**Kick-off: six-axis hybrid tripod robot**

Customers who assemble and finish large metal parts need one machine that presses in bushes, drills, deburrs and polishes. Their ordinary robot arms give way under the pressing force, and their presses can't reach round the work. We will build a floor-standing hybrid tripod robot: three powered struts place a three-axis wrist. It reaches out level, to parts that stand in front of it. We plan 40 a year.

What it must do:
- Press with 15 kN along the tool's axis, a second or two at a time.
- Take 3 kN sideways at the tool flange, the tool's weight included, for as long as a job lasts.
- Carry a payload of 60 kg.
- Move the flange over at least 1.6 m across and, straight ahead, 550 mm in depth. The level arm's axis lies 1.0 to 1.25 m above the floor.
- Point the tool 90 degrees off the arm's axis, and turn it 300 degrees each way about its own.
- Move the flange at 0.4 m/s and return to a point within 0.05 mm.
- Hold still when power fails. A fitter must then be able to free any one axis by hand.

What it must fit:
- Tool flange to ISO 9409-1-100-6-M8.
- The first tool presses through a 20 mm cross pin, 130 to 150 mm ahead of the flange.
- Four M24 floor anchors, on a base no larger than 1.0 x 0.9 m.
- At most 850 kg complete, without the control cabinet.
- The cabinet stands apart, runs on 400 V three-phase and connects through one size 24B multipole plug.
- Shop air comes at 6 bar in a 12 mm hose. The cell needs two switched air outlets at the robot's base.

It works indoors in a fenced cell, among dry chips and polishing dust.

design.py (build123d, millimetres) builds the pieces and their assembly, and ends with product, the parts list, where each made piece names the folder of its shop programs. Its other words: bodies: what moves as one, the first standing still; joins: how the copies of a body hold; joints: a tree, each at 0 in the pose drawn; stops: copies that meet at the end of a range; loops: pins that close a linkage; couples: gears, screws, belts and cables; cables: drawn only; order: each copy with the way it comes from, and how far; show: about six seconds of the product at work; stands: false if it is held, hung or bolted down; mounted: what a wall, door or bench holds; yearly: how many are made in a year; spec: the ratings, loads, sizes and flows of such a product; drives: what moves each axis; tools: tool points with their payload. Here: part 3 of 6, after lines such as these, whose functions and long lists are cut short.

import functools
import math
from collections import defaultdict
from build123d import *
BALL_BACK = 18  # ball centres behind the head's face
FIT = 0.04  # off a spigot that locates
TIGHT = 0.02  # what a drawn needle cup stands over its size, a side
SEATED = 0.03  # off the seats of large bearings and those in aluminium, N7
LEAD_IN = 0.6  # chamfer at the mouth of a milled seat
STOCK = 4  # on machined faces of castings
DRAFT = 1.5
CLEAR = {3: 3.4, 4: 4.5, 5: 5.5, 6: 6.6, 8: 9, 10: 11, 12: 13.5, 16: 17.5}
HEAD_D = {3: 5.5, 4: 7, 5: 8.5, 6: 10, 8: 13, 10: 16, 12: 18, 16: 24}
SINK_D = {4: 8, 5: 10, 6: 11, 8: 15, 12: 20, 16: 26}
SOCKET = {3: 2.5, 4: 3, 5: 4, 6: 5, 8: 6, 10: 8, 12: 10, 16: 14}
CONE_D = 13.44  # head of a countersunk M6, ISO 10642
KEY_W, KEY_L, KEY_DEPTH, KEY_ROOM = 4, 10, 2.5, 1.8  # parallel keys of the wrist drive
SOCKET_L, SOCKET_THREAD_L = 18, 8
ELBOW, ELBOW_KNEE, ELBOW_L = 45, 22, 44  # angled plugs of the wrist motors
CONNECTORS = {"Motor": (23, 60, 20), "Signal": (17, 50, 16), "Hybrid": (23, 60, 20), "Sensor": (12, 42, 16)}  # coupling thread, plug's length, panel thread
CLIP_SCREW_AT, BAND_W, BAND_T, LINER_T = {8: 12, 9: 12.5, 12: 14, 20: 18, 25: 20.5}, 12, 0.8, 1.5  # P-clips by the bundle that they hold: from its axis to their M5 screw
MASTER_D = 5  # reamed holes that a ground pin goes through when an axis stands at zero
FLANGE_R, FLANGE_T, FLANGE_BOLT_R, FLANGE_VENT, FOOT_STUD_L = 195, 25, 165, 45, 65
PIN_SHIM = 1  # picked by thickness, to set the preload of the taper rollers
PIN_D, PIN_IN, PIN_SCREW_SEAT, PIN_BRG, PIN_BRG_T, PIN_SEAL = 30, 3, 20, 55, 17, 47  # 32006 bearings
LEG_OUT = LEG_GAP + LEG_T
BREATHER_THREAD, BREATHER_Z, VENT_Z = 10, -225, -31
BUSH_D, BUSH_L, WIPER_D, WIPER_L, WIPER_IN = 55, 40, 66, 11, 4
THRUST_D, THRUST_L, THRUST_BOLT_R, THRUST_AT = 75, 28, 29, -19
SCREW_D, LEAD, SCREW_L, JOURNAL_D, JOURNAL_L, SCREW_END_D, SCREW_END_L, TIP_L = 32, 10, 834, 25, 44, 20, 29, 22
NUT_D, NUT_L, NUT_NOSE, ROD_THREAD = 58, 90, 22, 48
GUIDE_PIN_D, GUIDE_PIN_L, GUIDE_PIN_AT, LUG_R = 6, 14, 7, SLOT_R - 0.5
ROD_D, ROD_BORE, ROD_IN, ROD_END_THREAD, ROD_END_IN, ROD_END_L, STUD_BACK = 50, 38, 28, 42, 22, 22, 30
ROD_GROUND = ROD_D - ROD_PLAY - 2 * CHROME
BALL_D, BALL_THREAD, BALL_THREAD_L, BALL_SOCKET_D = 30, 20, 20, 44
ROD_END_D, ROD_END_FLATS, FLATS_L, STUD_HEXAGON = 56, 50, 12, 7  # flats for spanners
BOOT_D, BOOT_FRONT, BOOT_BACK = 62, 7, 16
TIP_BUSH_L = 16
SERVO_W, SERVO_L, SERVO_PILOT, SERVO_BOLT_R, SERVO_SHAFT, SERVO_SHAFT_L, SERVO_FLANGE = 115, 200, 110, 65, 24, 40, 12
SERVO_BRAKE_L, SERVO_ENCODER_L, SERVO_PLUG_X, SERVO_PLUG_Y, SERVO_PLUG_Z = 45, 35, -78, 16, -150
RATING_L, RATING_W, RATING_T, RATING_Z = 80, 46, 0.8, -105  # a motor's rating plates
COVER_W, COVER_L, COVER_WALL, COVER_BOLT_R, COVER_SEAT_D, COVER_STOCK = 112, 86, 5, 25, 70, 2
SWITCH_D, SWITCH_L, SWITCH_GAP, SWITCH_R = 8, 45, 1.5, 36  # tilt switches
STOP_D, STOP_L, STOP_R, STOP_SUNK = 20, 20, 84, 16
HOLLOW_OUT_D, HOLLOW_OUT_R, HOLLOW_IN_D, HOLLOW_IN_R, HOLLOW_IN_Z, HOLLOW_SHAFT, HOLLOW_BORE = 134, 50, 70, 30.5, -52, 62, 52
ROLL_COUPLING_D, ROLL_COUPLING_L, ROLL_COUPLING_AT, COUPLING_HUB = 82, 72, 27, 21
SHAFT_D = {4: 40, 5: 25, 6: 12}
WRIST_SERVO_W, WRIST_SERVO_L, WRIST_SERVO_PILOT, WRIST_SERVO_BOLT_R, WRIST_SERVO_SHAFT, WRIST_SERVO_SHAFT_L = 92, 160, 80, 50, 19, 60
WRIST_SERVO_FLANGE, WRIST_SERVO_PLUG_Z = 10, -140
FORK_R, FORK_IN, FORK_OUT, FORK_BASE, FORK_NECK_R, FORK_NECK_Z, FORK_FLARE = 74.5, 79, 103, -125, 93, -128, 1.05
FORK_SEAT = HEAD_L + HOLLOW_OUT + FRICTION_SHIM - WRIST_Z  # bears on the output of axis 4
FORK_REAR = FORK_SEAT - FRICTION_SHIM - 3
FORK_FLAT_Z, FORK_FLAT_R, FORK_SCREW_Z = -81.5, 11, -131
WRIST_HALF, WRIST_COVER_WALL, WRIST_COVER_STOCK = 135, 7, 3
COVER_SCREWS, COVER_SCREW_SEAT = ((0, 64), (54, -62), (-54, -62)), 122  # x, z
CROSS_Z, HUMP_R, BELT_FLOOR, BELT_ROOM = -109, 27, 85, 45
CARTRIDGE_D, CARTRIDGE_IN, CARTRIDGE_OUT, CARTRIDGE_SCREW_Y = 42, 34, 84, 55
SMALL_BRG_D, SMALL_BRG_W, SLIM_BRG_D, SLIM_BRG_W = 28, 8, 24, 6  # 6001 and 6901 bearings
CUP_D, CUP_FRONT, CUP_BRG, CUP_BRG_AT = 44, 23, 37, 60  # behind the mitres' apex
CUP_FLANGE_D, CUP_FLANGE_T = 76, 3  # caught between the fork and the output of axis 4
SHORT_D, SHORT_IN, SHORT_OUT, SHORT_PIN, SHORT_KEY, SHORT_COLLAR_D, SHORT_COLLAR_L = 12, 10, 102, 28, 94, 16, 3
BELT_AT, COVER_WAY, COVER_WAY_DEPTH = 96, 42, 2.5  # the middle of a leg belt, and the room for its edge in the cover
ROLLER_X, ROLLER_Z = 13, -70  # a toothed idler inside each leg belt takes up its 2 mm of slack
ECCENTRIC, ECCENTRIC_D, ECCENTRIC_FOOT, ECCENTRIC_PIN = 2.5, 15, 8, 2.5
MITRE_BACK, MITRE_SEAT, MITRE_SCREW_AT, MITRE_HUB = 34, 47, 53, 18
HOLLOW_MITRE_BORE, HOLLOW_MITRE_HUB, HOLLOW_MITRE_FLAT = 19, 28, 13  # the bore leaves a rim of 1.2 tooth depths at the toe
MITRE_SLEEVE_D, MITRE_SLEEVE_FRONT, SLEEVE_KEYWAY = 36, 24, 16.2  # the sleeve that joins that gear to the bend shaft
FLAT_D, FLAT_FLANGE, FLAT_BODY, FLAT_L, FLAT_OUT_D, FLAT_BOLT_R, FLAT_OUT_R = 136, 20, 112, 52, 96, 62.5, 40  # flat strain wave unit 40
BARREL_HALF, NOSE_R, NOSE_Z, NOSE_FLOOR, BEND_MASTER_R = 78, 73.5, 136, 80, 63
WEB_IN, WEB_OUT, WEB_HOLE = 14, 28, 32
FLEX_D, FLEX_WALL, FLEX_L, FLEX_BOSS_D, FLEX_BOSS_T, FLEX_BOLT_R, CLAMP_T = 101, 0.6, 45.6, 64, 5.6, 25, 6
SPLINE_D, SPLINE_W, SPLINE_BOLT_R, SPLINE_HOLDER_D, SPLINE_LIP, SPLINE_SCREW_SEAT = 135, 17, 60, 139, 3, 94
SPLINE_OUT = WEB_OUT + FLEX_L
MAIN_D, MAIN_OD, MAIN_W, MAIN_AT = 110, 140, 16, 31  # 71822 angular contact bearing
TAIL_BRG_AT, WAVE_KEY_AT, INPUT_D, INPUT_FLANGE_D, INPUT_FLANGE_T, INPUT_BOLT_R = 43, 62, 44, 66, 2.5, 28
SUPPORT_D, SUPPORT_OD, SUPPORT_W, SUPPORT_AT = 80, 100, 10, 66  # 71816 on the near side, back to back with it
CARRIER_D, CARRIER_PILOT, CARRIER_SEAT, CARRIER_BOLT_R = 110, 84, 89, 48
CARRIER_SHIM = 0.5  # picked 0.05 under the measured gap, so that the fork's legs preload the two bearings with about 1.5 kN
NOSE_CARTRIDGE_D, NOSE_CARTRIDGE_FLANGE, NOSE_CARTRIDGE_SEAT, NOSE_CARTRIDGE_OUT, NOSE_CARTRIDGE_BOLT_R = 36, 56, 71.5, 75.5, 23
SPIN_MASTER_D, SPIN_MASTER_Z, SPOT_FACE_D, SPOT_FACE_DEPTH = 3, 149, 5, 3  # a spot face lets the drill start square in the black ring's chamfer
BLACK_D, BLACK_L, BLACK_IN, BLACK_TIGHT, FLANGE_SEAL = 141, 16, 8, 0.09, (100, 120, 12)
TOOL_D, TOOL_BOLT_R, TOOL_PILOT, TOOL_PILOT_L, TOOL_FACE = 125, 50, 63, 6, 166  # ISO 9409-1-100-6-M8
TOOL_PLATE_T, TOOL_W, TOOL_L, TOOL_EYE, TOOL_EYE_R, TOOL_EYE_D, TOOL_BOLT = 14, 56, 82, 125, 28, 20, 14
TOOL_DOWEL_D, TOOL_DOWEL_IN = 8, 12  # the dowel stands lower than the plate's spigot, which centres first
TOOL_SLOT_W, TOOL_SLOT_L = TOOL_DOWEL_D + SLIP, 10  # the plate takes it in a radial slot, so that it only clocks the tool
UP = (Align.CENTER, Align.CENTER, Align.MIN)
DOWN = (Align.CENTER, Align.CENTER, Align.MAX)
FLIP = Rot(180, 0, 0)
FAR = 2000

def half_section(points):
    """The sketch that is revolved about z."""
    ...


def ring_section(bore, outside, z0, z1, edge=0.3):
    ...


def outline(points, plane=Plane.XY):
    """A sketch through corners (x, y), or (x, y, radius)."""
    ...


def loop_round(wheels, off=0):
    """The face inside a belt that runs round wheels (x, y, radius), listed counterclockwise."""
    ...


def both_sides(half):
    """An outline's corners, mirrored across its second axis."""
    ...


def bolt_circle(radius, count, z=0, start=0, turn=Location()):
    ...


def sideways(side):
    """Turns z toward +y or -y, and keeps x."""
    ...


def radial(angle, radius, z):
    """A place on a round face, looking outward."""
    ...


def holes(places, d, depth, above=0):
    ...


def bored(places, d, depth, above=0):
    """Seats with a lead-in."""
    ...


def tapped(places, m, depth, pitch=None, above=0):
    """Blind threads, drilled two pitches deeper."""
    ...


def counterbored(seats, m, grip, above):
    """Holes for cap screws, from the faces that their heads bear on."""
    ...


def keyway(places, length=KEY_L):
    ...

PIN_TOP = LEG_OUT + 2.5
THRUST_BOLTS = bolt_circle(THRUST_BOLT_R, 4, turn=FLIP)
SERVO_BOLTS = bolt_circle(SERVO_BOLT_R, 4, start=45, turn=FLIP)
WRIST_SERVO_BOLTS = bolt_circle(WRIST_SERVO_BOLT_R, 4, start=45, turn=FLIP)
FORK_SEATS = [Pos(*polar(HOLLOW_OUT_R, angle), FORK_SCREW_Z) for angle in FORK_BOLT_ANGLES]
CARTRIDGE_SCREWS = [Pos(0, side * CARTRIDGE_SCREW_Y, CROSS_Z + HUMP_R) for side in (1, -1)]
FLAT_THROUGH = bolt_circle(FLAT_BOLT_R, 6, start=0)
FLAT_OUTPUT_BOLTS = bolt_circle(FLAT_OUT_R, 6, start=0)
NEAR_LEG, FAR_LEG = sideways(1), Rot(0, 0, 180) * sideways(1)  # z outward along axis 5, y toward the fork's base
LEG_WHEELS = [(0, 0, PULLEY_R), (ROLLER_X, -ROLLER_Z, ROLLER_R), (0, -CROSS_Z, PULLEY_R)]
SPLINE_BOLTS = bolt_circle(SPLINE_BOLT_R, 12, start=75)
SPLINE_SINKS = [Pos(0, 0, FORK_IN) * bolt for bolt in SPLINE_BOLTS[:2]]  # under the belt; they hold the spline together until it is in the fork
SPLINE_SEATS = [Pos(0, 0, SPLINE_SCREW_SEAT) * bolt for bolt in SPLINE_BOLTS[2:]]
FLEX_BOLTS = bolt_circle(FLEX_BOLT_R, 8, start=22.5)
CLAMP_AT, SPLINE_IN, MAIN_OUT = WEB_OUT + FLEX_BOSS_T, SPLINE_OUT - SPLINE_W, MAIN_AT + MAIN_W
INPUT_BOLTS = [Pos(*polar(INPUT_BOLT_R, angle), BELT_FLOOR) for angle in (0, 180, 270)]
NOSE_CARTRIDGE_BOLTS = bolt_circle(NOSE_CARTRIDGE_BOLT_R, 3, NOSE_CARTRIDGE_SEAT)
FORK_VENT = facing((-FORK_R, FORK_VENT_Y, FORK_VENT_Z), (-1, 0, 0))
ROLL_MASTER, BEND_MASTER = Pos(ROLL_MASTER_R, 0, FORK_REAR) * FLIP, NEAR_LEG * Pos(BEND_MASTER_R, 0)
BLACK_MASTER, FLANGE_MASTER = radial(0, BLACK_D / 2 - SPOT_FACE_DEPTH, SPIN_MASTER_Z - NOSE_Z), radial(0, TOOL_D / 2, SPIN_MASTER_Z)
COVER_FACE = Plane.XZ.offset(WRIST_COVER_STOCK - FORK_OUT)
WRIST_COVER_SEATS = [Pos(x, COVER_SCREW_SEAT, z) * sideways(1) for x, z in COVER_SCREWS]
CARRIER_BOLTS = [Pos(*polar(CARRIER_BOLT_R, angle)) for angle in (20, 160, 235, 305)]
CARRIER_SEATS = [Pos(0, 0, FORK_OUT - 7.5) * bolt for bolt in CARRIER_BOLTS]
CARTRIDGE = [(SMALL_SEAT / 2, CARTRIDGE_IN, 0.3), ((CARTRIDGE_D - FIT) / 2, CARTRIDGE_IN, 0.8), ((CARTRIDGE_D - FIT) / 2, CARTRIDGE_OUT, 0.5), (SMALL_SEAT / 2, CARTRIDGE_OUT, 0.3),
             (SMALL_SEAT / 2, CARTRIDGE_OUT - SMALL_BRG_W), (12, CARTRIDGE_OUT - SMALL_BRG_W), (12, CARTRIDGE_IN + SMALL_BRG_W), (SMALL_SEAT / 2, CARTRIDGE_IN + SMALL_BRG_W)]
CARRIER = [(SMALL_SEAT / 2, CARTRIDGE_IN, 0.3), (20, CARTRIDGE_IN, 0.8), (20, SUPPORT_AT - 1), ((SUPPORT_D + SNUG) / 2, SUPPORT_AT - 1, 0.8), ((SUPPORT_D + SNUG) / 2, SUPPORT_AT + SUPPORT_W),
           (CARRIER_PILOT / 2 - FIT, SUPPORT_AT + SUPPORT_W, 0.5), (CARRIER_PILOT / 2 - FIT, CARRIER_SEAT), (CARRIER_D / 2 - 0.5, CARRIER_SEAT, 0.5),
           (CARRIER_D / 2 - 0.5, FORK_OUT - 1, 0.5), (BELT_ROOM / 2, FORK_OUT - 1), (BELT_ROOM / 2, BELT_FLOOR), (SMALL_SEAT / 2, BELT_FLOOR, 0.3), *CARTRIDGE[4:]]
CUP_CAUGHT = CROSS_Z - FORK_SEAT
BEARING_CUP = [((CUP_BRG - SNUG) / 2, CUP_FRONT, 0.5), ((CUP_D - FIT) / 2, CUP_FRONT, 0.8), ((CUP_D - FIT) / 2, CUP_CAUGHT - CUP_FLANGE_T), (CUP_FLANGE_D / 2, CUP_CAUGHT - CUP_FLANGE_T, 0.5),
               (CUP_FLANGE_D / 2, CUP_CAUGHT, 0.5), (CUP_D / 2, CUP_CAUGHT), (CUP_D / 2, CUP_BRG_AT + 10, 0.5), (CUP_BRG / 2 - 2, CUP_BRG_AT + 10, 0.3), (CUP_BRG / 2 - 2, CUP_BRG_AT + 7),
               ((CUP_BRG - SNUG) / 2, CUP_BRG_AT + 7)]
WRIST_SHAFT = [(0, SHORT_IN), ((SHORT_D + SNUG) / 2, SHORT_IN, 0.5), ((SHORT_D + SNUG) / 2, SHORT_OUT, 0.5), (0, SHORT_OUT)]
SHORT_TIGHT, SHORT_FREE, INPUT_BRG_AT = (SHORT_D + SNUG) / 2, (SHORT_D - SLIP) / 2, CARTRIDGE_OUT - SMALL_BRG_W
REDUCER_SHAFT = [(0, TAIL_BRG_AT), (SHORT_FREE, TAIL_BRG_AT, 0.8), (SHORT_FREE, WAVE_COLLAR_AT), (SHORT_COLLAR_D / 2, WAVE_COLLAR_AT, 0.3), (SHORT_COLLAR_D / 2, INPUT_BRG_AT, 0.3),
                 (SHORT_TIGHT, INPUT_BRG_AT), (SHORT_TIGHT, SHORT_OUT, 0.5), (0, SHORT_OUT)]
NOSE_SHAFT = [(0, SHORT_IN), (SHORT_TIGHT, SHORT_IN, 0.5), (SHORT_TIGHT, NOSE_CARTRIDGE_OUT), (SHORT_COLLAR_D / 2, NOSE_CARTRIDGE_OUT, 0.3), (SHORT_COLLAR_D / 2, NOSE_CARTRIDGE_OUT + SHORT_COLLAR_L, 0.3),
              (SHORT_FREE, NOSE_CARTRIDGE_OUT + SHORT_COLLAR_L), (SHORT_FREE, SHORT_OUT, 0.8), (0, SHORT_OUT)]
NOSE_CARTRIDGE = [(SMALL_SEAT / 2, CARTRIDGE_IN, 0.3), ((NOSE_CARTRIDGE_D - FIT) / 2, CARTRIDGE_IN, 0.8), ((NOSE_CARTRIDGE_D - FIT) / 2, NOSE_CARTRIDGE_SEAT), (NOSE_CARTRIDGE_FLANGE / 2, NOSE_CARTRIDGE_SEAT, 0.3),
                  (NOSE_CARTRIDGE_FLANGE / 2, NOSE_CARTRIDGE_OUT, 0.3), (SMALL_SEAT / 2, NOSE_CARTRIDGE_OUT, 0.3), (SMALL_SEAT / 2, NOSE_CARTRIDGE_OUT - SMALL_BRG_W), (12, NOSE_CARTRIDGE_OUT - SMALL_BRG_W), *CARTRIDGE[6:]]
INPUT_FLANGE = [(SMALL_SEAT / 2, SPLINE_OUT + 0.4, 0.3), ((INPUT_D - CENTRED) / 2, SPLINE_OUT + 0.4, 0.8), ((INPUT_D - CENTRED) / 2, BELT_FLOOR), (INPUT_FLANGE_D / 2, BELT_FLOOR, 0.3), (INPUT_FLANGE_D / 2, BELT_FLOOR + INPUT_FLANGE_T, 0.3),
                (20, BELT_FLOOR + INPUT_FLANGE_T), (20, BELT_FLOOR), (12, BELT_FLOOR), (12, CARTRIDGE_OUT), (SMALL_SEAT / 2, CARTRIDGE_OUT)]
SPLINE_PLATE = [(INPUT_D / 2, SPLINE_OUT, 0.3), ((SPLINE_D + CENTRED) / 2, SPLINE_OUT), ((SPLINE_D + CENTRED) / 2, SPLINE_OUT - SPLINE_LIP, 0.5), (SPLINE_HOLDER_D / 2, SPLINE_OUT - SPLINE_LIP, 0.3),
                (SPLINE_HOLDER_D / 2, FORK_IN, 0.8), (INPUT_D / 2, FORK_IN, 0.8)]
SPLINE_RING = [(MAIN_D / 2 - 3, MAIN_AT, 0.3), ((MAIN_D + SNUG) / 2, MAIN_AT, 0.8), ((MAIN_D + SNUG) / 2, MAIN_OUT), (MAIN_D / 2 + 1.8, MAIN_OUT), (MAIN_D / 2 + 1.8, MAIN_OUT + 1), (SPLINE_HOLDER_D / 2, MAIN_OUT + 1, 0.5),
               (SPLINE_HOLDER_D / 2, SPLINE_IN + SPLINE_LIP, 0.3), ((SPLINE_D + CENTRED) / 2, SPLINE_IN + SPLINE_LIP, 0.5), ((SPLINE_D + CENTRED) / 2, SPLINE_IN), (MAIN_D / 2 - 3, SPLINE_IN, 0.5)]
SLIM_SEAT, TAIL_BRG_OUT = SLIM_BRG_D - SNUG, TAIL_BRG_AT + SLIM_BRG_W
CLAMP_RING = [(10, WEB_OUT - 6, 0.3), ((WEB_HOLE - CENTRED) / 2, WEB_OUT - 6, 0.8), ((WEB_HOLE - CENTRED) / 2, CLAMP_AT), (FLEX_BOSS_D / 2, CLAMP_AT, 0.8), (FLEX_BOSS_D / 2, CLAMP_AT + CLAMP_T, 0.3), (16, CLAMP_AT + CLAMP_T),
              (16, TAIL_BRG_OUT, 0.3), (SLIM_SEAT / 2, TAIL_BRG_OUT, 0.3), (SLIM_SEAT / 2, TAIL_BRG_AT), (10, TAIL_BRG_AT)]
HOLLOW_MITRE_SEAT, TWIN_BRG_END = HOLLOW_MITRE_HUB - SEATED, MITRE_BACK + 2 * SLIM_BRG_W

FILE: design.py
MITRE_SLEEVE = [(HOLLOW_MITRE_SEAT / 2, MITRE_SLEEVE_FRONT, 0.5), (MITRE_SLEEVE_D / 2, MITRE_SLEEVE_FRONT, 0.5), (MITRE_SLEEVE_D / 2, CUP_BRG_AT - 1, 0.3), (14.3, CUP_BRG_AT - 1), (14.3, CUP_BRG_AT),
                (SHAFT_D[5] / 2, CUP_BRG_AT, 0.3), (SHAFT_D[5] / 2, MITRE_SEAT), (10.5, MITRE_SEAT), (10.5, TWIN_BRG_END), (SLIM_SEAT / 2, TWIN_BRG_END), (SLIM_SEAT / 2, MITRE_BACK, 0.3), (HOLLOW_MITRE_SEAT / 2, MITRE_BACK)]
DRIVER_SCREW, GEAR_SCREW = radial(0, SHAFT_D[5] / 2 + 5, MITRE_SCREW_AT), radial(0, HOLLOW_MITRE_FLAT + 5, (MITRE_SLEEVE_FRONT + MITRE_BACK) / 2)
ECCENTRIC_TOP = ECCENTRIC_FOOT + SLIM_BRG_W
BELT_ECCENTRIC = [(0, 0), (ECCENTRIC_D / 2, 0, 0.3), (ECCENTRIC_D / 2, ECCENTRIC_FOOT, 0.3), (SHORT_TIGHT, ECCENTRIC_FOOT), (SHORT_TIGHT, ECCENTRIC_TOP, 0.3), (0, ECCENTRIC_TOP)]
ECCENTRIC_SEAT, ECCENTRIC_KEY = Pos(-ECCENTRIC, 0, ECCENTRIC_TOP), Pos(SHORT_D / 2 - ECCENTRIC_PIN, 0, ECCENTRIC_TOP)
ROLLERS = {axis: leg * Pos(ROLLER_X, -ROLLER_Z, BELT_FLOOR) * Rot(0, 0, -90) for axis, leg in ((5, FAR_LEG), (6, NEAR_LEG))}
ROLLER_THREADS = [roller * Pos(-ECCENTRIC, 0) for roller in ROLLERS.values()]
PULLEY_KEY, REDUCER_KEY = radial(0, SHORT_D / 2, SHORT_KEY), radial(0, SHORT_D / 2, WAVE_KEY_AT)
NOSE_BORE = FLAT_D + 0.1
BLACK_RING = [(FLANGE_SEAL[1] / 2, -BLACK_IN + 1, 0.5), ((NOSE_BORE + BLACK_TIGHT) / 2, -BLACK_IN + 1, 0.8), ((NOSE_BORE + BLACK_TIGHT) / 2, 0), (BLACK_D / 2, 0, 0.3), (BLACK_D / 2, BLACK_L, 4),
              (TOOL_D / 2 + 0.5, BLACK_L, 0.3), (TOOL_D / 2 + 0.5, 9.5), (FLANGE_SEAL[0] / 2 + 4, 9.5), (FLANGE_SEAL[0] / 2 + 4, 8), (FLANGE_SEAL[1] / 2, 8)]
OUTPUT_Z = NOSE_FLOOR + FLAT_L
TOOL_FLANGE = [(0, OUTPUT_Z), (FLAT_OUT_D / 2, OUTPUT_Z), (FLAT_OUT_D / 2, OUTPUT_Z - 3, 0.4), (FLANGE_SEAL[0] / 2, OUTPUT_Z - 3, 0.8), (FLANGE_SEAL[0] / 2, NOSE_Z + 10.5), (TOOL_D / 2, NOSE_Z + 10.5, 0.5),
               (TOOL_D / 2, TOOL_FACE, 1), (TOOL_PILOT / 2, TOOL_FACE, 0.5), (TOOL_PILOT / 2, TOOL_FACE - TOOL_PILOT_L), (0, TOOL_FACE - TOOL_PILOT_L)]
OUTPUT_CLOCKED = Rot(0, 0, 15)
TOOL_FLANGE_SEATS = [OUTPUT_CLOCKED * Pos(0, 0, TOOL_FACE - 15) * bolt for bolt in FLAT_OUTPUT_BOLTS]
TOOL_BOLTS = bolt_circle(TOOL_BOLT_R, 6, start=30)
TOOL_DOWEL = Pos(TOOL_BOLT_R, 0)
TOOL_PLATE = [(0, -5), ((TOOL_PILOT - FIT) / 2, -5, 0.8), ((TOOL_PILOT - FIT) / 2, 0), (TOOL_D / 2, 0, 0.5), (TOOL_D / 2, TOOL_PLATE_T, 2), (0, TOOL_PLATE_T)]
TOOL_PLATE_SEATS = [Pos(0, 0, TOOL_PLATE_T - 8.5) * bolt for bolt in TOOL_BOLTS]
TOOL_SCREWS = [Pos(side * TOOL_BOLT, 0) * FLIP for side in (1, -1)]
TOOL_SEATS = [Pos(0, 0, 4) * screw for screw in TOOL_SCREWS]


def fork_side_view(plane):
    """Round about axis 5, square toward the tube."""
    with BuildSketch(plane) as view:
        Circle(FORK_R)
        Rectangle(2 * FORK_R, STOCK + 8 - FORK_REAR, align=(Align.CENTER, Align.MAX))
    return view.sketch


def belt_way(width=BELT_ROOM):
    """Room for a leg belt, from axis 5."""
    return loop_round([(x, y, width / 2) for x, y, _ in LEG_WHEELS])


def fork_flare():
    """The cone in which the fork and its covers widen from the neck."""
    back = FORK_REAR - 2 * STOCK
    return half_section([(0, back), (FORK_NECK_R + FORK_FLARE * (back - FORK_REAR), back), (FORK_NECK_R + FORK_FLARE * (2 * FORK_R - FORK_REAR), 2 * FORK_R), (0, 2 * FORK_R)])

@functools.cache
def wrist_fork_body():
    out, gap = FORK_OUT + STOCK, FORK_IN - STOCK + 0.5
    plan = both_sides([(out, FORK_REAR - 20), (out, FORK_R + 10), (gap, FORK_R + 10), (gap, FORK_BASE, 24)])
    with BuildPart() as body:
        extrude(outline(plan, Plane.YZ), FORK_R + 5, both=True, taper=1)
        extrude(fork_side_view(Plane.XZ), FAR, both=True, mode=Mode.INTERSECT)
        revolve(fork_flare(), Axis.Z, mode=Mode.INTERSECT)
        revolve(half_section([(0, FORK_REAR - 2 * STOCK), (FORK_NECK_R, FORK_REAR - 2 * STOCK), (FORK_NECK_R, FORK_NECK_Z - 6), (FORK_R - 2, FORK_NECK_Z + 1), (0, FORK_NECK_Z + 1)]), Axis.Z)
        with BuildSketch(Plane.XZ.shift_origin((0, 0, CROSS_Z))):  # hump over the mitre gears
            Circle(HUMP_R)
        extrude(amount=FORK_IN + 5, both=True)
        extrude(outline(both_sides([(2 * out, FORK_REAR - STOCK - 1), (2 * out, 2 * FORK_R)]), Plane.YZ), FORK_NECK_R + 5, both=True, taper=DRAFT, mode=Mode.INTERSECT)
    return body.part


@functools.cache
def make_wrist_fork():
    with BuildPart() as fork:
        add(wrist_fork_body())
        with Locations((0, 0, FORK_REAR)):
            Box(FAR, 2 * FORK_OUT, FAR, align=UP, mode=Mode.INTERSECT)
        extrude(outline(both_sides([(FORK_IN, FORK_FLAT_Z, FORK_FLAT_R), (FORK_IN, 2 * FORK_R)]), Plane.YZ), FORK_R + 5, both=True, mode=Mode.SUBTRACT)
        rear = Pos(0, 0, FORK_REAR) * FLIP
        bored([rear], HOLLOW_OUT_D + FIT, FORK_SEAT - FORK_REAR)
        holes([rear], CUP_FLANGE_D + 1, FORK_SEAT - FORK_REAR + CUP_FLANGE_T)
        bored([Pos(0, 0, FORK_SEAT + CUP_FLANGE_T) * FLIP], CUP_D, CUP_CAUGHT - CUP_FLANGE_T - CUP_FRONT + 0.5)
        holes([rear], CUP_D - 4, CROSS_Z - FORK_REAR)
        holes([ROLL_MASTER], MASTER_D, 20)
        counterbored(FORK_SEATS, 8, FORK_SCREW_Z - FORK_SEAT, 14)
        holes(CARTRIDGE_SCREWS, 6, 10)
        tapped([FORK_VENT], BREATHER_THREAD, 8, 1)
        holes([FORK_VENT], 5, FORK_R - BELT_ROOM / 2)
        for leg in (NEAR_LEG, FAR_LEG):
            extrude(leg * Pos(0, 0, BELT_FLOOR) * belt_way(), FORK_OUT - BELT_FLOOR, mode=Mode.SUBTRACT)
            bored([leg * Pos(0, -CROSS_Z, BELT_FLOOR)], CARTRIDGE_D, BELT_FLOOR)
            tapped([leg * Pos(x, -z, FORK_OUT) for x, z in COVER_SCREWS], 6, 14)
        holes(ROLLER_THREADS + [FAR_LEG * bolt for bolt in INPUT_BOLTS], 4, BELT_FLOOR - FORK_IN + 1)
        carrier, bush = NEAR_LEG * Pos(0, 0, CARRIER_SEAT - CARRIER_SHIM), FAR_LEG * Pos(0, 0, BELT_FLOOR)
        holes([carrier], CARRIER_D, 0, above=FORK_OUT - CARRIER_SEAT + CARRIER_SHIM)
        bored([carrier], CARRIER_PILOT, CARRIER_SEAT - FORK_IN)
        holes([carrier * bolt for bolt in CARRIER_BOLTS], 6, CARRIER_SEAT - FORK_IN)
        holes([BEND_MASTER * Pos(0, 0, FORK_OUT)], MASTER_D, FORK_OUT - FORK_IN)
        holes([bush], INPUT_FLANGE_D + 1, 0, above=FORK_OUT - BELT_FLOOR)
        bored([bush], INPUT_D, BELT_FLOOR - FORK_IN)
        counterbored([FAR_LEG * seat for seat in SPLINE_SEATS], 6, SPLINE_SCREW_SEAT - FORK_IN, FORK_OUT - SPLINE_SCREW_SEAT)
    return fork.part


@functools.cache
def wrist_cover_body():
    """Solid, in the fork's coordinates, on its near leg; with stock on the joint face."""
    with BuildPart() as body:
        extrude(fork_side_view(COVER_FACE), FORK_OUT - WRIST_COVER_STOCK - WRIST_HALF, taper=2)
        revolve(fork_flare(), Axis.Z, mode=Mode.INTERSECT)
        fillet(body.faces().sort_by(Axis.Y)[-1].edges(), 5)
    return body.part


@functools.cache
def wrist_cover_room():
    clear_of_screws = both_sides([(40, -92, 12), (40, -46, 10), (65, -46, 12), (65, 18, 30), (38, 52, 20)])
    with BuildPart() as room:
        extrude(outline(clear_of_screws, COVER_FACE), FORK_OUT - WRIST_COVER_STOCK - WRIST_HALF + WRIST_COVER_WALL, taper=3)
        fillet(room.faces().sort_by(Axis.Y)[-1].edges(), 3)
    return room.part


@functools.cache
def make_wrist_cover():
    with BuildPart() as cover:
        add(wrist_cover_body())
        add(wrist_cover_room(), mode=Mode.SUBTRACT)
        Box(FAR, 2 * FORK_OUT, FAR, mode=Mode.SUBTRACT)
        extrude(NEAR_LEG * Pos(0, 0, FORK_OUT) * belt_way(COVER_WAY), COVER_WAY_DEPTH, mode=Mode.SUBTRACT)
        counterbored(WRIST_COVER_SEATS, 6, COVER_SCREW_SEAT - FORK_OUT, 20)
    return cover.part


@functools.cache
def bend_body_blank():
    """Barrel and nose, solid, with stock and draft on their three ends."""
    with BuildPart() as body:
        Cylinder(FORK_R, 2 * FORK_OUT, rotation=(90, 0, 0))
        Cylinder(NOSE_R, NOSE_Z + 20, align=UP)
        extrude(outline(both_sides([(BARREL_HALF + STOCK + 1, -FORK_R - 10), (BARREL_HALF + STOCK + 1, NOSE_Z + STOCK + 1)]), Plane.YZ), FORK_R + 5, both=True, taper=DRAFT, mode=Mode.INTERSECT)
    return body.part


@functools.cache
def make_bend_body():
    with BuildPart() as body:
        add(bend_body_blank())
        with Locations((0, 0, NOSE_Z)):
            Box(FAR, 2 * BARREL_HALF, FAR, align=DOWN, mode=Mode.INTERSECT)
        near, far, web = NEAR_LEG * Pos(0, 0, BARREL_HALF), FAR_LEG * Pos(0, 0, BARREL_HALF), FAR_LEG * Pos(0, 0, WEB_OUT)
        bored([far], MAIN_OD + 0.5, BARREL_HALF - MAIN_OUT)
        holes([far], MAIN_OD - SEATED, BARREL_HALF - MAIN_AT)
        holes([far], MAIN_OD - 6, BARREL_HALF - WEB_OUT)
        bored([near], SUPPORT_OD - SEATED, BARREL_HALF - SUPPORT_AT)
        holes([near], SUPPORT_OD - 4, BARREL_HALF + WEB_IN)
        holes([web], WEB_HOLE, WEB_OUT - WEB_IN)
        holes([web * bolt for bolt in FLEX_BOLTS], 10, WEB_OUT - WEB_IN)
        holes([BEND_MASTER * Pos(0, 0, BARREL_HALF)], MASTER_D, 8)
        nose, seat = Pos(0, 0, NOSE_Z), Pos(0, 0, NOSE_CARTRIDGE_SEAT)
        bored([nose], NOSE_BORE, NOSE_Z - NOSE_FLOOR)
        holes([nose], NOSE_CARTRIDGE_FLANGE + 1, NOSE_Z - NOSE_CARTRIDGE_SEAT)
        bored([seat], NOSE_CARTRIDGE_D, NOSE_CARTRIDGE_SEAT - CARTRIDGE_IN + 1)
        tapped(NOSE_CARTRIDGE_BOLTS, 4, 10)
        tapped([Pos(0, 0, NOSE_FLOOR) * bolt for bolt in FLAT_THROUGH], 6, 12)
    return body.part


@functools.cache
def make_cartridge():
    with BuildPart() as cartridge:
        revolve(half_section(CARTRIDGE), Axis.Z)
    return cartridge.part


def make_carrier():
    with BuildPart() as carrier:
        revolve(half_section(CARRIER), Axis.Z)
        extrude(Pos(0, 0, BELT_FLOOR) * belt_way(), FORK_OUT, mode=Mode.SUBTRACT)
        counterbored(CARRIER_SEATS, 6, FORK_OUT - 7.5 - CARRIER_SEAT, 8)
    return carrier.part


def make_carrier_shim():
    with BuildPart() as shim:
        with BuildSketch():
            Circle(CARRIER_D / 2 - 0.5)
            Circle(CARRIER_PILOT / 2 + 0.2, mode=Mode.SUBTRACT)
            add(belt_way(), mode=Mode.SUBTRACT)
            with Locations(*CARRIER_BOLTS):
                Circle(CLEAR[6] / 2, mode=Mode.SUBTRACT)
        extrude(amount=CARRIER_SHIM)
    return shim.part


def make_nose_cartridge():
    with BuildPart() as cartridge:
        revolve(half_section(NOSE_CARTRIDGE), Axis.Z)
        holes(NOSE_CARTRIDGE_BOLTS, CLEAR[4], 0, above=NOSE_CARTRIDGE_OUT - NOSE_CARTRIDGE_SEAT)
    return cartridge.part


def make_input_flange():
    with BuildPart() as flange:
        revolve(half_section(INPUT_FLANGE), Axis.Z)
        holes(INPUT_BOLTS, CLEAR[4], 0, above=INPUT_FLANGE_T)
    return flange.part


def make_spline_plate():
    with BuildPart() as plate:
        revolve(half_section(SPLINE_PLATE), Axis.Z)
        holes([Pos(0, 0, FORK_IN) * bolt for bolt in SPLINE_BOLTS], CLEAR[6], FORK_IN - SPLINE_OUT)
        with Locations(*SPLINE_SINKS):
            Cone(0, CONE_D / 2, CONE_D / 2, align=DOWN, mode=Mode.SUBTRACT)
    return plate.part


def make_spline_ring():
    with BuildPart() as ring:
        revolve(half_section(SPLINE_RING), Axis.Z)
        holes([Pos(0, 0, SPLINE_IN) * bolt for bolt in SPLINE_BOLTS], 6, SPLINE_W)
    return ring.part


def make_clamp_ring():
    with BuildPart() as ring:
        revolve(half_section(CLAMP_RING), Axis.Z)
        holes([Pos(0, 0, CLAMP_AT + CLAMP_T) * bolt for bolt in FLEX_BOLTS], CLEAR[10], CLAMP_T)
    return ring.part


@functools.cache
def make_belt_eccentric():
    with BuildPart() as eccentric:
        revolve(half_section(BELT_ECCENTRIC), Axis.Z)
        holes([ECCENTRIC_SEAT], CLEAR[4], ECCENTRIC_TOP)
        holes([ECCENTRIC_KEY], ECCENTRIC_PIN, 4)  # for the pin that turns it
    return eccentric.part


def sleeve_keyway():
    with BuildSketch(Plane.XY.offset(CUP_BRG_AT)) as slot:
        RectangleRounded(SLEEVE_KEYWAY, KEY_W, 1.6, align=(Align.MAX, Align.CENTER))
    return slot.sketch


def make_mitre_sleeve():
    """From the mitres' apex: the gear's socket, the seat of the spin shaft's two bearings, and the bend shaft's."""
    with BuildPart() as sleeve:
        revolve(half_section(MITRE_SLEEVE), Axis.Z)
        extrude(sleeve_keyway(), MITRE_SEAT - CUP_BRG_AT, mode=Mode.SUBTRACT)
        holes([DRIVER_SCREW, GEAR_SCREW], 4, 6, above=1)
    return sleeve.part


def make_bearing_cup():
    with BuildPart() as cup:
        revolve(half_section(BEARING_CUP), Axis.Z)
    return cup.part


@functools.cache
def make_wrist_shaft():
    with BuildPart() as shaft:
        revolve(half_section(WRIST_SHAFT), Axis.Z)
        keyway([PULLEY_KEY])
        holes([radial(0, SHORT_D, SHORT_PIN)], 3, 2 * SHORT_D)
    return shaft.part


def make_reducer_shaft():
    with BuildPart() as shaft:
        revolve(half_section(REDUCER_SHAFT), Axis.Z)
        keyway([PULLEY_KEY, REDUCER_KEY])
    return shaft.part


def make_nose_shaft():
    with BuildPart() as shaft:
        revolve(half_section(NOSE_SHAFT), Axis.Z)
        keyway([PULLEY_KEY])
        holes([radial(0, SHORT_D, SHORT_PIN)], 3, 2 * SHORT_D)
    return shaft.part


def make_black_ring():
    with BuildPart() as ring:
        revolve(half_section(BLACK_RING), Axis.Z)
        holes([BLACK_MASTER], SPOT_FACE_D, 0, above=SPOT_FACE_DEPTH)
        holes([BLACK_MASTER], SPIN_MASTER_D, 6)
    return ring.part


def make_tool_flange():
    with BuildPart() as flange:
        revolve(half_section(TOOL_FLANGE), Axis.Z)
        counterbored(TOOL_FLANGE_SEATS, 8, TOOL_FACE - 15 - OUTPUT_Z, 15)
        face = Pos(0, 0, TOOL_FACE)
        tapped([face * bolt for bolt in TOOL_BOLTS], 8, 13)
        holes([face * TOOL_DOWEL], TOOL_DOWEL_D, TOOL_DOWEL_IN)
        holes([FLANGE_MASTER], SPIN_MASTER_D, 6)
    return flange.part


def dowel_slot(wider=0):
    with BuildSketch(TOOL_DOWEL) as slot:
        SlotOverall(TOOL_SLOT_L + 2 * wider, TOOL_SLOT_W + 2 * wider)
    return slot.sketch


def make_tool_plate():
    with BuildPart() as plate:
        revolve(half_section(TOOL_PLATE), Axis.Z)
        counterbored(TOOL_PLATE_SEATS, 8, 6, 9)
        extrude(dowel_slot(), TOOL_PLATE_T, mode=Mode.SUBTRACT)
        extrude(dowel_slot(LEAD_IN), LEAD_IN, taper=45, mode=Mode.SUBTRACT)
        counterbored(TOOL_SEATS, 8, TOOL_PLATE_T, 9)
    return plate.part


def tool_outline():
    with BuildSketch() as view:
        Rectangle(TOOL_W, TOOL_L, align=(Align.CENTER, Align.MIN))
        Rectangle(TOOL_W - 22, TOOL_EYE, align=(Align.CENTER, Align.MIN))
        with Locations((0, TOOL_EYE)):
            Circle(TOOL_EYE_R)
        fillet(view.vertices().filter_by(lambda v: abs(abs(v.X) - TOOL_W / 2 + 11) < 0.01), 10.5)
    return view.sketch


def make_press_tool():
    """Lies on its side: y is along the flange's axis."""
    with BuildPart() as tool:
        extrude(tool_outline(), TOOL_W / 2, both=True)
        holes([Pos(0, TOOL_EYE, TOOL_W / 2)], TOOL_EYE_D, TOOL_W)
        tapped([sideways(1) * screw for screw in TOOL_SCREWS], 8, 18)
    return tool.part


# ================================================================ bought parts
def turned(points):
    with BuildPart() as part:
        revolve(half_section(points), Axis.Z)
    return part.part


def hexagon(across_flats, z0, z1, mode=Mode.ADD):
    with BuildSketch(Plane.XY.offset(z0)) as sketch:
        RegularPolygon(across_flats / 2, 6, major_radius=False)
    extrude(sketch.sketch, z1 - z0, mode=mode)


def bosses(places, d, height):
    with Locations(*places):
        Cylinder(d / 2, height, align=UP)


@functools.cache
def make_cap_screw(m, length):
    with BuildPart() as screw:
        revolve(half_section([(0, -length), (m / 2, -length, min(0.6, m / 8)), (m / 2, 0), (HEAD_D[m] / 2, 0), (HEAD_D[m] / 2, m, m / 12), (0, m)]), Axis.Z)
        hexagon(SOCKET[m], 0.45 * m, m, Mode.SUBTRACT)
    return screw.part


@functools.cache
def make_countersunk_screw(length):
    with BuildPart() as screw:
        revolve(half_section([(0, -length), (3, -length, 0.6), (3, 3 - CONE_D / 2), (CONE_D / 2, 0), (0, 0)]), Axis.Z)
        hexagon(4, -2.6, 0, Mode.SUBTRACT)
    return screw.part


@functools.cache
def make_set_screw(m, length):
    with BuildPart() as screw:
        revolve(half_section([(0, -length), (m / 2, -length, 0.12 * m), (m / 2, 0), (0, 0)]), Axis.Z)
        hexagon(m / 2, -0.4 * length, 0, Mode.SUBTRACT)
    return screw.part


@functools.cache
def make_dowel(d, length):
    return turned([(0, 0), (d / 2, 0, d / 10), (d / 2, length, d / 10), (0, length)])


@functools.cache
def make_foot_stud():
    return turned([(0, -FOOT_STUD_L), (8, -FOOT_STUD_L, 0.6), (8, 0), (0, 0)])


def hexagon_nut(m, flats, height):
    with BuildPart() as nut:
        hexagon(flats, 0, height)
        revolve(half_section([(m / 2, 0), (flats / 2, 0), (0.6 * flats, m / 10), (0.6 * flats, height - m / 10), (flats / 2, height), (m / 2, height)]), Axis.Z, mode=Mode.INTERSECT)
    return nut.part


@functools.cache
def make_foot_nut():
    return hexagon_nut(16, 24, 14.8)


@functools.cache
def make_earth_nut():
    return hexagon_nut(6, 10, 5.2)


def flat_ring(bore, outside, thickness):
    return turned([(bore / 2, 0), (outside / 2, 0), (outside / 2, thickness), (bore / 2, thickness)])


@functools.cache
def make_motor_washer():
    return flat_ring(5.3, 10, 1)


@functools.cache
def make_pin_shim():
    return flat_ring(PIN_D + 0.06, 42, PIN_SHIM)


@functools.cache
def make_pin_cap():
    return turned([(0, 0), (SINK_D[12] / 2 + 0.02, 0, 0.4), (SINK_D[12] / 2 + 0.02, PIN_TOP - PIN_SCREW_SEAT - 12), (0, PIN_TOP - PIN_SCREW_SEAT - 12)])


def spring_pin(d, length):
    """ISO 8752, as it sits in its hole."""
    wall = d / 5
    with BuildPart() as pin:
        with Locations((0, 0, -length / 2)):
            Cylinder(d / 2, length)
            chamfer(pin.edges().filter_by(GeomType.CIRCLE), wall, 0.5 * wall)
            Cylinder(d / 2 - wall, length, mode=Mode.SUBTRACT)
        with Locations((0, -d / 2, -length / 2)):
            Box(0.12 * d, d, length, mode=Mode.SUBTRACT)
    return pin.part


@functools.cache
def make_mitre_pin():
    return spring_pin(3, MITRE_HUB)


@functools.cache
def make_guide_pin():
    return spring_pin(GUIDE_PIN_D, GUIDE_PIN_L)


@functools.cache
def make_key():
    with BuildPart() as key:
        with BuildSketch():
            SlotOverall(KEY_L, KEY_W)
        extrude(amount=KEY_W)
    return key.part


def raceway(bore, outside, width, gap, play):
    """Where the rings of a ball bearing part: the balls go with the outer ring and run in the inner one's groove"""
    land, root, half = bore / 2 + 0.16 * (outside - bore) + gap, bore / 2 + 0.13 * (outside - bore) + play, 0.15 * width - play
    return [(land, 0, 0.2), (land, width / 2 - half), (root, width / 2 - half), (root, width / 2 + half), (land, width / 2 + half), (land, width, 0.2)]


@functools.cache
def make_inner_ring(bore, outside, width):
    return turned([(bore / 2, 0, 0.2), *raceway(bore, outside, width, 0, 0), (bore / 2, width, 0.2)])


@functools.cache
def make_outer_ring(bore, outside, width):
    return turned([(outside / 2, 0, 0.3), *raceway(bore, outside, width, 0.3, 0.05), (outside / 2, width, 0.3)])


@functools.cache
def make_taper_cup(bore, outside, width):
    cup = 0.765 * width
    return turned([(outside / 2 - 5.3, 0), (outside / 2, 0, 0.8), (outside / 2, cup, 0.3), (outside / 2 - 1.6, cup)])


@functools.cache
def make_taper_cone(bore, outside, width):
    """The inner ring with its rollers."""
    cup = 0.765 * width
    rollers = [(outside / 2 - 5.35 + 3.7 * z / cup, z) for z in (1.5, cup)]
    return turned([(bore / 2, 0.3, 0.3), (bore / 2 + 3, 0.3), (bore / 2 + 3, 1.5), *rollers, (bore / 2 + 6, cup + 1.5), (bore / 2 + 6, width, 0.3), (bore / 2, width, bore / 36)])


@functools.cache
def make_needle_cup(bore, outside, width):
    lip, wall, rim = bore / 2 + 0.4, outside / 2 - 0.6, outside / 2 + TIGHT  # a drawn cup is oversize until it is pressed in
    return turned([(lip, 0), (rim, 0, 0.4), (rim, width, 0.4), (lip, width), (lip, width - 1), (wall, width - 1), (wall, 1), (lip, 1)])


@functools.cache
def make_needles(bore, outside, width):
    return turned(ring_section(bore, outside - 1.3, 1.1, width - 1.1))


@functools.cache
def make_shaft_seal(shaft, outside, width):
    r, rim = shaft / 2, outside / 2
    return turned([(r + 1.5, 0), (rim, 0, 0.5), (rim, width, 0.5), (rim - 2, width), (rim - 2, 2), (r + 2.5, 2), (r + 2.5, width - 0.5), (r + 1.5, width - 0.5), (r, width - 2), (r, width - 2.5), (r + 1.5, 2)])


@functools.cache
def make_rod_bush():
    return turned(ring_section(ROD_D + 0.06, BUSH_D, 0, BUSH_L, 0.5))


@functools.cache
def make_wiper():
    rim = WIPER_D / 2 + 0.1  # its case is oversize until it is pressed in
    return turned([(ROD_D / 2 + 1, 0), (rim, 0, 0.5), (rim, WIPER_L - 2, 1), (ROD_D / 2 + 1.5, WIPER_L), (ROD_GROUND / 2, WIPER_L), (ROD_GROUND / 2, WIPER_L - 2)])


@functools.cache
def make_hole_plug(hole):
    r = hole / 2
    ribs = [corner for z in (-7, -4) for corner in ((r - 0.5, z), (r + 0.5, z + 2), (r - 0.5, z + 2))]
    return turned([(0, 0), (r - 3, 0), (r - 3, -7), *ribs, (r - 0.5, 0), (r + 2, 0), (r + 2, 2, 1), (0, 2)])


@functools.cache
def make_master_plug():
    r = MASTER_D / 2
    return turned([(0, -6), (r + 0.1, -6, 0.5), (r + 0.1, -1), (r, -1), (r, 0), (r + 2, 0), (r + 2, 1.5, 0.7), (0, 1.5)])


@functools.cache
def make_grease_nipple():
    with BuildPart() as nipple:
        revolve(half_section([(0, -5.5), (3, -5.5, 0.5), (3, 0), (2.4, 3), (2.4, 6), (3.25, 7.5), (2, 10.5), (0, 10.5)]), Axis.Z)
        hexagon(7, 0, 3)
    return nipple.part


@functools.cache
def make_breather():
    with BuildPart() as breather:
        revolve(half_section([(0, -6), (BREATHER_THREAD / 2, -6, 0.6), (BREATHER_THREAD / 2, 0), (5.5, 0), (5.5, 7, 2), (0, 7)]), Axis.Z)
        hexagon(13, 0, 4)
        holes([Pos(0, 0, 5)], 6, 11)
    return breather.part


@functools.cache
def make_p_clip(size):
    """It lies on z = 0 and its bundle runs along y; band and rubber liner are drawn as one"""
    r = size / 2 + LINER_T + BAND_T
    with BuildPart() as clip:
        with BuildSketch():
            Rectangle(CLIP_SCREW_AT[size], BAND_W, align=(Align.MIN, Align.CENTER))
            with Locations((CLIP_SCREW_AT[size], 0)):
                Circle(BAND_W / 2)
                Circle(2.65, mode=Mode.SUBTRACT)
        extrude(amount=2 * BAND_T)
        with Locations(Pos(0, 0, r + 0.1) * sideways(1)):
            Cylinder(r, BAND_W + 2.4)
            Cylinder(size / 2, 2 * BAND_W, mode=Mode.SUBTRACT)
    return clip.part


@functools.cache
def make_rubber_stop():
    return turned([(0, -8), (3, -8, 0.6), (3, 0), (STOP_D / 2, 0), (STOP_D / 2, STOP_L, 1), (0, STOP_L)])


# ---------------------------------------------------------------- strut drive
CIRCLIP_Z = SCREW_L + TIP_BUSH_L + 0.1


@functools.cache
def make_ball_screw():
    """From the shoulder that bears on the thrust bearing."""
    end, tip = -JOURNAL_L - SCREW_END_L, SCREW_END_D / 2
    return turned([(0, end), (tip, end, 1), (tip, -JOURNAL_L), (JOURNAL_D / 2, -JOURNAL_L, 1), (JOURNAL_D / 2, 0), (SCREW_D / 2, 0), (SCREW_D / 2, SCREW_L, 1), (tip, SCREW_L),
                   (tip, CIRCLIP_Z - 0.05), (tip - 0.5, CIRCLIP_Z - 0.05), (tip - 0.5, CIRCLIP_Z + 1.25), (tip, CIRCLIP_Z + 1.25), (tip, SCREW_L + TIP_L, 1), (0, SCREW_L + TIP_L)])


@functools.cache
def make_ball_nut():
    return turned([(SCREW_D / 2 + 0.05, -NUT_L), (NUT_D / 2, -NUT_L, 1), (NUT_D / 2, 0, 0.5), (ROD_THREAD / 2, 0), (ROD_THREAD / 2, NUT_NOSE, 1), (SCREW_D / 2 + 0.05, NUT_NOSE)])


@functools.cache
def make_circlip(shaft, groove, thickness):
    with BuildPart() as clip:
        with BuildSketch():
            with Locations((0, -0.03 * shaft)):
                Circle(groove / 2 + 0.16 * shaft)
            Circle(groove / 2, mode=Mode.SUBTRACT)
            Rectangle(0.18 * shaft, shaft, align=(Align.CENTER, Align.MAX), mode=Mode.SUBTRACT)
        extrude(amount=thickness)
    return clip.part


SPIN_CLIP_T = 1  # ring thickness
SPIN_CLIP_LUG = 3.3  # height of the lugs, across the ring

SPIN_CLIP_B = 1.8  # ring's width opposite the gap
SPIN_CLIP_HOLE = 1.7  # plier holes
SPIN_CLIP_WIDE = 3.4  # width of a lug, along the ring
SPIN_CLIP_GROOVE = 11.5  # groove diameter
SPIN_CLIP_GAP = 3.3  # gap between the lugs, fitted


@functools.cache
def make_spin_clip_ring():
    inner = SPIN_CLIP_GROOVE / 2  # it sits on the groove's floor
    across = SPIN_CLIP_GAP / 2 + SPIN_CLIP_WIDE / 2  # from the middle to a plier hole
    with BuildPart() as ring:
        with BuildSketch() as flat:
            with Locations((0, 0.2 * SPIN_CLIP_B)):
                Circle(inner + 0.8 * SPIN_CLIP_B)  # off centre: the ring thins towards its lugs
            with Locations((-across, -0.6 * inner), (across, -0.6 * inner)):
                Rectangle(SPIN_CLIP_WIDE, inner + SPIN_CLIP_LUG, align=(Align.CENTER, Align.MAX))
            Circle(inner + SPIN_CLIP_LUG, mode=Mode.INTERSECT)
            Circle(inner, mode=Mode.SUBTRACT)
            Rectangle(SPIN_CLIP_GAP, inner + 2 * SPIN_CLIP_LUG, align=(Align.CENTER, Align.MAX), mode=Mode.SUBTRACT)
            fillet(flat.vertices(), 0.15 * SPIN_CLIP_B)
            down = math.sqrt((inner + SPIN_CLIP_LUG - SPIN_CLIP_HOLE) ** 2 - across**2)
            with Locations((-across, -down), (across, -down)):
                Circle(SPIN_CLIP_HOLE / 2, mode=Mode.SUBTRACT)  # for the pliers
        extrude(amount=SPIN_CLIP_T)
    return ring.part


IDLER_CLIP_T = 1.2  # ring thickness
IDLER_CLIP_LUG = 4.4  # height of the lugs, across the ring
IDLER_CLIP_B = 2.6  # ring's width opposite the gap
IDLER_CLIP_HOLE = 2  # plier holes
IDLER_CLIP_GROOVE = 25.2  # groove diameter
IDLER_CLIP_GAP = 5.2  # gap between the lugs, fitted


@functools.cache
def make_idler_clip_ring():
    outer = IDLER_CLIP_GROOVE / 2  # it presses on the groove's floor
    reach, across = outer - IDLER_CLIP_LUG + IDLER_CLIP_HOLE, IDLER_CLIP_GAP / 2 + IDLER_CLIP_HOLE  # a plier hole from the middle of the ring, and of the gap
    turn = math.asin(across / reach)
    with BuildPart() as ring:
        with BuildSketch() as flat:
            Circle(outer + IDLER_CLIP_B)
            with Locations((0, -0.2 * IDLER_CLIP_B)):
                Circle(outer - 0.8 * IDLER_CLIP_B, mode=Mode.SUBTRACT)  # off centre: the ring thins towards its lugs
            with Locations(Location((0, 0, 0), (0, 0, math.degrees(turn)))):
                with Locations((-IDLER_CLIP_GAP / 4, -outer)):
                    Rectangle(2 * IDLER_CLIP_HOLE + IDLER_CLIP_GAP / 2, 2 * IDLER_CLIP_LUG)
            mirror(about=Plane.YZ)
            Circle(outer, mode=Mode.INTERSECT)
            Rectangle(IDLER_CLIP_GAP, 2 * outer, align=(Align.CENTER, Align.MAX), mode=Mode.SUBTRACT)
            fillet(flat.vertices(), 0.2 * IDLER_CLIP_B)
            with Locations(*[(side * across, -reach * math.cos(turn)) for side in (-1, 1)]):
                Circle(IDLER_CLIP_HOLE / 2, mode=Mode.SUBTRACT)  # for the pliers
        extrude(amount=IDLER_CLIP_T)
    return ring.part


@functools.cache
def make_thrust_outer():
    with BuildPart() as ring:
        revolve(half_section(ring_section(40.6, THRUST_D, -THRUST_L, 0, 0.6)), Axis.Z)
        holes([Pos(0, 0, -THRUST_L) * bolt for bolt in THRUST_BOLTS], CLEAR[6], THRUST_L)
    return ring.part


@functools.cache
def make_thrust_inner():
    return turned(ring_section(JOURNAL_D, 40, -THRUST_L, 0))


@functools.cache
def make_locknut(thread_d, outside, length):
    with BuildPart() as nut:
        revolve(half_section(ring_section(thread_d, outside, -length, 0, 0.6)), Axis.Z)
        with PolarLocations(outside / 2, 4):
            Box(4, 5, 2 * length, mode=Mode.SUBTRACT)
    return nut.part


@functools.cache
def make_coupling(d, length, front_bore, rear_bore, screw, off):
    hub, r = COUPLING_HUB, d / 2
    bellows = [(r - 1 - 5 * (k % 2), -hub - (length - 2 * hub) * k / 8) for k in range(9)]
    with BuildPart() as coupling:
        revolve(half_section([(front_bore / 2, 0, 0.5), (r, 0, 1), (r, -hub), *bellows, (r, hub - length), (r, -length, 1), (rear_bore / 2, -length, 0.5),
                              (rear_bore / 2, hub + 4 - length), (r - 9, hub + 4 - length), (r - 9, -hub - 4), (front_bore / 2, -hub - 4)]), Axis.Z)
        with Locations((r / 2, 0, -hub / 2 + 2), (r / 2, 0, hub / 2 - 2 - length)):  # slits of the clamp hubs
            Box(r, 1.5, hub - 4, mode=Mode.SUBTRACT)
        heads = [Pos(off, -6, z) * sideways(-1) for z in (0.5 - hub / 2, hub / 2 - length + 0.5)]  # their screws lie across the slits
        holes(heads, HEAD_D[screw] + 0.5, 0, above=r)
        bosses(heads, HEAD_D[screw], screw)
    return coupling.part


@functools.cache
def make_ball_stud():
    """From the ball's centre."""
    with BuildPart() as stud:
        Sphere(BALL_D / 2)
        revolve(half_section([(0, 0), (8, 0), (8, BALL_BACK - 1), (BALL_THREAD / 2, BALL_BACK - 1), (BALL_THREAD / 2, BALL_BACK + BALL_THREAD_L, 1), (0, BALL_BACK + BALL_THREAD_L)]), Axis.Z)
        hexagon(24, BALL_BACK - STUD_HEXAGON, BALL_BACK)
    return stud.part


@functools.cache
def make_ball_socket():
    end = -STUD_BACK - BALL_THREAD_L
    with BuildPart() as socket:
        revolve(half_section([(0, end), (BALL_THREAD / 2, end, 1), (BALL_THREAD / 2, -STUD_BACK), (ROD_END_D / 2, -STUD_BACK, 1), (ROD_END_D / 2, -BOOT_BACK, 1),
                              (BALL_SOCKET_D / 2, -BOOT_BACK), (BALL_SOCKET_D / 2, 5, 2), (0, 5)]), Axis.Z)
        Sphere(BALL_D / 2 + 0.05, mode=Mode.SUBTRACT)
        with Locations(*[Rot(0, 0, angle) * Pos(0, ROD_END_FLATS / 2, -STUD_BACK) for angle in (0, 180)]):  # spanner flats
            Box(BALL_SOCKET_D, 5, FLATS_L, align=(Align.CENTER, Align.MIN, Align.MIN), mode=Mode.SUBTRACT)
    return socket.part


@functools.cache
def make_boot():
    r, grip = BOOT_D / 2, BALL_SOCKET_D / 2
    return turned([(grip, -BOOT_BACK), (r, -BOOT_BACK, 2), (r, BOOT_FRONT, 6), (grip - 4, BOOT_FRONT), (grip - 4, 5), (grip, 5)])


@functools.cache
def make_tilt_switch():
    """From the face that its nut bears on."""
    tip = SWITCH_GAP - LEG_OUT
    with BuildPart() as switch:
        revolve(half_section([(0, tip), (SWITCH_D / 2, tip, 0.4), (SWITCH_D / 2, tip + SWITCH_L, 0.6), (0, tip + SWITCH_L)]), Axis.Z)
        hexagon(13, 0, 4)
    return switch.part


# ---------------------------------------------------------------- servo motors: the shaft points along z from the flange's face
SERVO_SOCKETS = {kind: Pos(SERVO_PLUG_X, side * SERVO_PLUG_Y, SERVO_PLUG_Z) for kind, side in (("Motor", 1), ("Signal", -1))}
SERVO_END = -SERVO_L - SERVO_BRAKE_L - SERVO_ENCODER_L
ENCODER_THREADS = [Pos(0, 0, SERVO_END) * FLIP * bolt for bolt in bolt_circle(COVER_BOLT_R, 3)]
WRIST_SOCKET = radial(180, WRIST_SERVO_W / 2, WRIST_SERVO_PLUG_Z)
KNEE = Pos(0, 0, ELBOW_KNEE) * Rot(0, ELBOW, 0)


def notched_square(width, notch, z):
    with BuildSketch(Plane.XY.offset(z)) as square:
        Rectangle(width, width)
        with GridLocations(width, width, 2, 2):
            RectangleRounded(2 * notch, 2 * notch, 6, mode=Mode.SUBTRACT)
    return square.sketch


@functools.cache
def make_strut_motor_case():
    with BuildPart() as case:
        extrude(notched_square(SERVO_W, 19, 0), -SERVO_L)
        with BuildSketch(Plane.XY.offset(-SERVO_FLANGE), Plane.XY.offset(-SERVO_L)):
            RectangleRounded(SERVO_W, SERVO_W, 8)
        extrude(amount=SERVO_FLANGE)
        revolve(half_section([(0, 0), (SERVO_PILOT / 2, 0), (SERVO_PILOT / 2, 3.5, 0.5), (0, 3.5)]), Axis.Z)
        with BuildSketch(Plane.XY.offset(SERVO_PLUG_Z)):  # terminal box
            with Locations((SERVO_PLUG_X + 3, 0)):
                RectangleRounded(42, 68, 5)
        extrude(amount=-44)
        with BuildSketch(*[radial(angle, SERVO_W / 2, RATING_Z) for angle in (90, -90)]):
            RectangleRounded(RATING_L, RATING_W, 3)
        extrude(amount=RATING_T)
        for kind, socket in SERVO_SOCKETS.items():
            bosses([socket], CONNECTORS[kind][0], SOCKET_L)
        holes([Pos(0, 0, -20)], 98, SERVO_L - 38)
        holes([Pos(0, 0, 4)], SERVO_SHAFT + 0.1, SERVO_L + 4)
        counterbored([Pos(0, 0, -SERVO_FLANGE) * bolt for bolt in SERVO_BOLTS], 8, SERVO_FLANGE, SERVO_L)
    return case.part


@functools.cache
def make_strut_motor_stator():
    return turned([(30, -33), (34, -33), (34, -22, 3), (46, -22, 3), (46, -33), (49, -33), (49, -169), (46, -169), (46, -180, 3), (34, -180, 3), (34, -169), (30, -169)])


@functools.cache
def make_strut_motor_rotor():
    r = SERVO_SHAFT / 2
    return turned([(0, SERVO_END + 12), (r, SERVO_END + 12), (r, -169), (29.3, -169, 1), (29.3, -33, 1), (r, -33), (r, SERVO_SHAFT_L, 1), (0, SERVO_SHAFT_L)])


@functools.cache
def make_strut_motor_brake():
    return turned(ring_section(SERVO_SHAFT + 0.4, 90, -SERVO_L - SERVO_BRAKE_L, -SERVO_L, 1))


@functools.cache
def make_strut_motor_encoder():
    with BuildPart() as encoder:
        revolve(half_section([(0, SERVO_END), (33, SERVO_END, 1), (33, SERVO_END + SERVO_ENCODER_L), (SERVO_SHAFT / 2 + 0.2, SERVO_END + SERVO_ENCODER_L), (SERVO_SHAFT / 2 + 0.2, SERVO_END + 10), (0, SERVO_END + 10)]), Axis.Z)
        holes(ENCODER_THREADS, 5, 10)
    return encoder.part


@functools.cache
def make_wrist_motor_case():
    with BuildPart() as case:
        extrude(notched_square(WRIST_SERVO_W, 17, 0), -WRIST_SERVO_L)
        with BuildSketch():
            RectangleRounded(WRIST_SERVO_W, WRIST_SERVO_W, 6)
        extrude(amount=-WRIST_SERVO_FLANGE)
        with BuildSketch(Plane.XY.offset(-2 * WRIST_SERVO_FLANGE)):  # cooling ribs
            with PolarLocations(WRIST_SERVO_W / 2, 4), GridLocations(0, 16, 1, 3):
                Rectangle(10, 6)
        extrude(amount=-WRIST_SERVO_L, mode=Mode.SUBTRACT)
        with Locations(WRIST_SOCKET):  # pad of the socket
            Box(30, 38, 6, align=DOWN)
        revolve(half_section([(0, 0), (WRIST_SERVO_PILOT / 2, 0), (WRIST_SERVO_PILOT / 2, 3, 0.5), (0, 3)]), Axis.Z)
        bosses([WRIST_SOCKET], CONNECTORS["Hybrid"][0], SOCKET_L)
        holes([Pos(0, 0, -16)], 74, WRIST_SERVO_L - 22)
        holes([Pos(0, 0, 3)], WRIST_SERVO_SHAFT + 0.1, 20)
        holes([Pos(0, 0, -WRIST_SERVO_FLANGE) * bolt for bolt in WRIST_SERVO_BOLTS], CLEAR[6], WRIST_SERVO_FLANGE)
    return case.part


@functools.cache
def make_wrist_motor_stator():
    return turned([(22, -26), (25, -26), (25, -18, 2), (35, -18, 2), (35, -26), (37, -26), (37, -100), (35, -100), (35, -108, 2), (25, -108, 2), (25, -100), (22, -100)])


@functools.cache
def make_wrist_motor_rotor():
    r = WRIST_SERVO_SHAFT / 2
    with BuildPart() as rotor:
        revolve(half_section([(0, 10 - WRIST_SERVO_L), (r, 10 - WRIST_SERVO_L), (r, -100), (21.4, -100, 1), (21.4, -26, 1), (r, -26), (r, WRIST_SERVO_SHAFT_L, 0.5), (0, WRIST_SERVO_SHAFT_L)]), Axis.Z)
        with BuildSketch(radial(0, r + 2.5, WRIST_SERVO_SHAFT_L / 2 + 2)):  # its key
            SlotOverall(WRIST_SERVO_SHAFT_L - 6, 6)
        extrude(amount=-6)
    return rotor.part


@functools.cache
def make_wrist_motor_brake():
    return turned(ring_section(WRIST_SERVO_SHAFT + 0.4, 74, -136, -110, 1))


@functools.cache
def make_wrist_motor_encoder():
    return turned(ring_section(WRIST_SERVO_SHAFT + 0.1, 52, 6 - WRIST_SERVO_L, -138, 1))


def plug_nut(kind):
    """The coupling nut's corners, from its socket's mouth."""
    r = CONNECTORS[kind][0] / 2
    return [(0, 0), (r, 0), (r, -SOCKET_THREAD_L), (r + 2.5, -SOCKET_THREAD_L, 1), (r + 2.5, 14, 1), (r + 1, 14)]
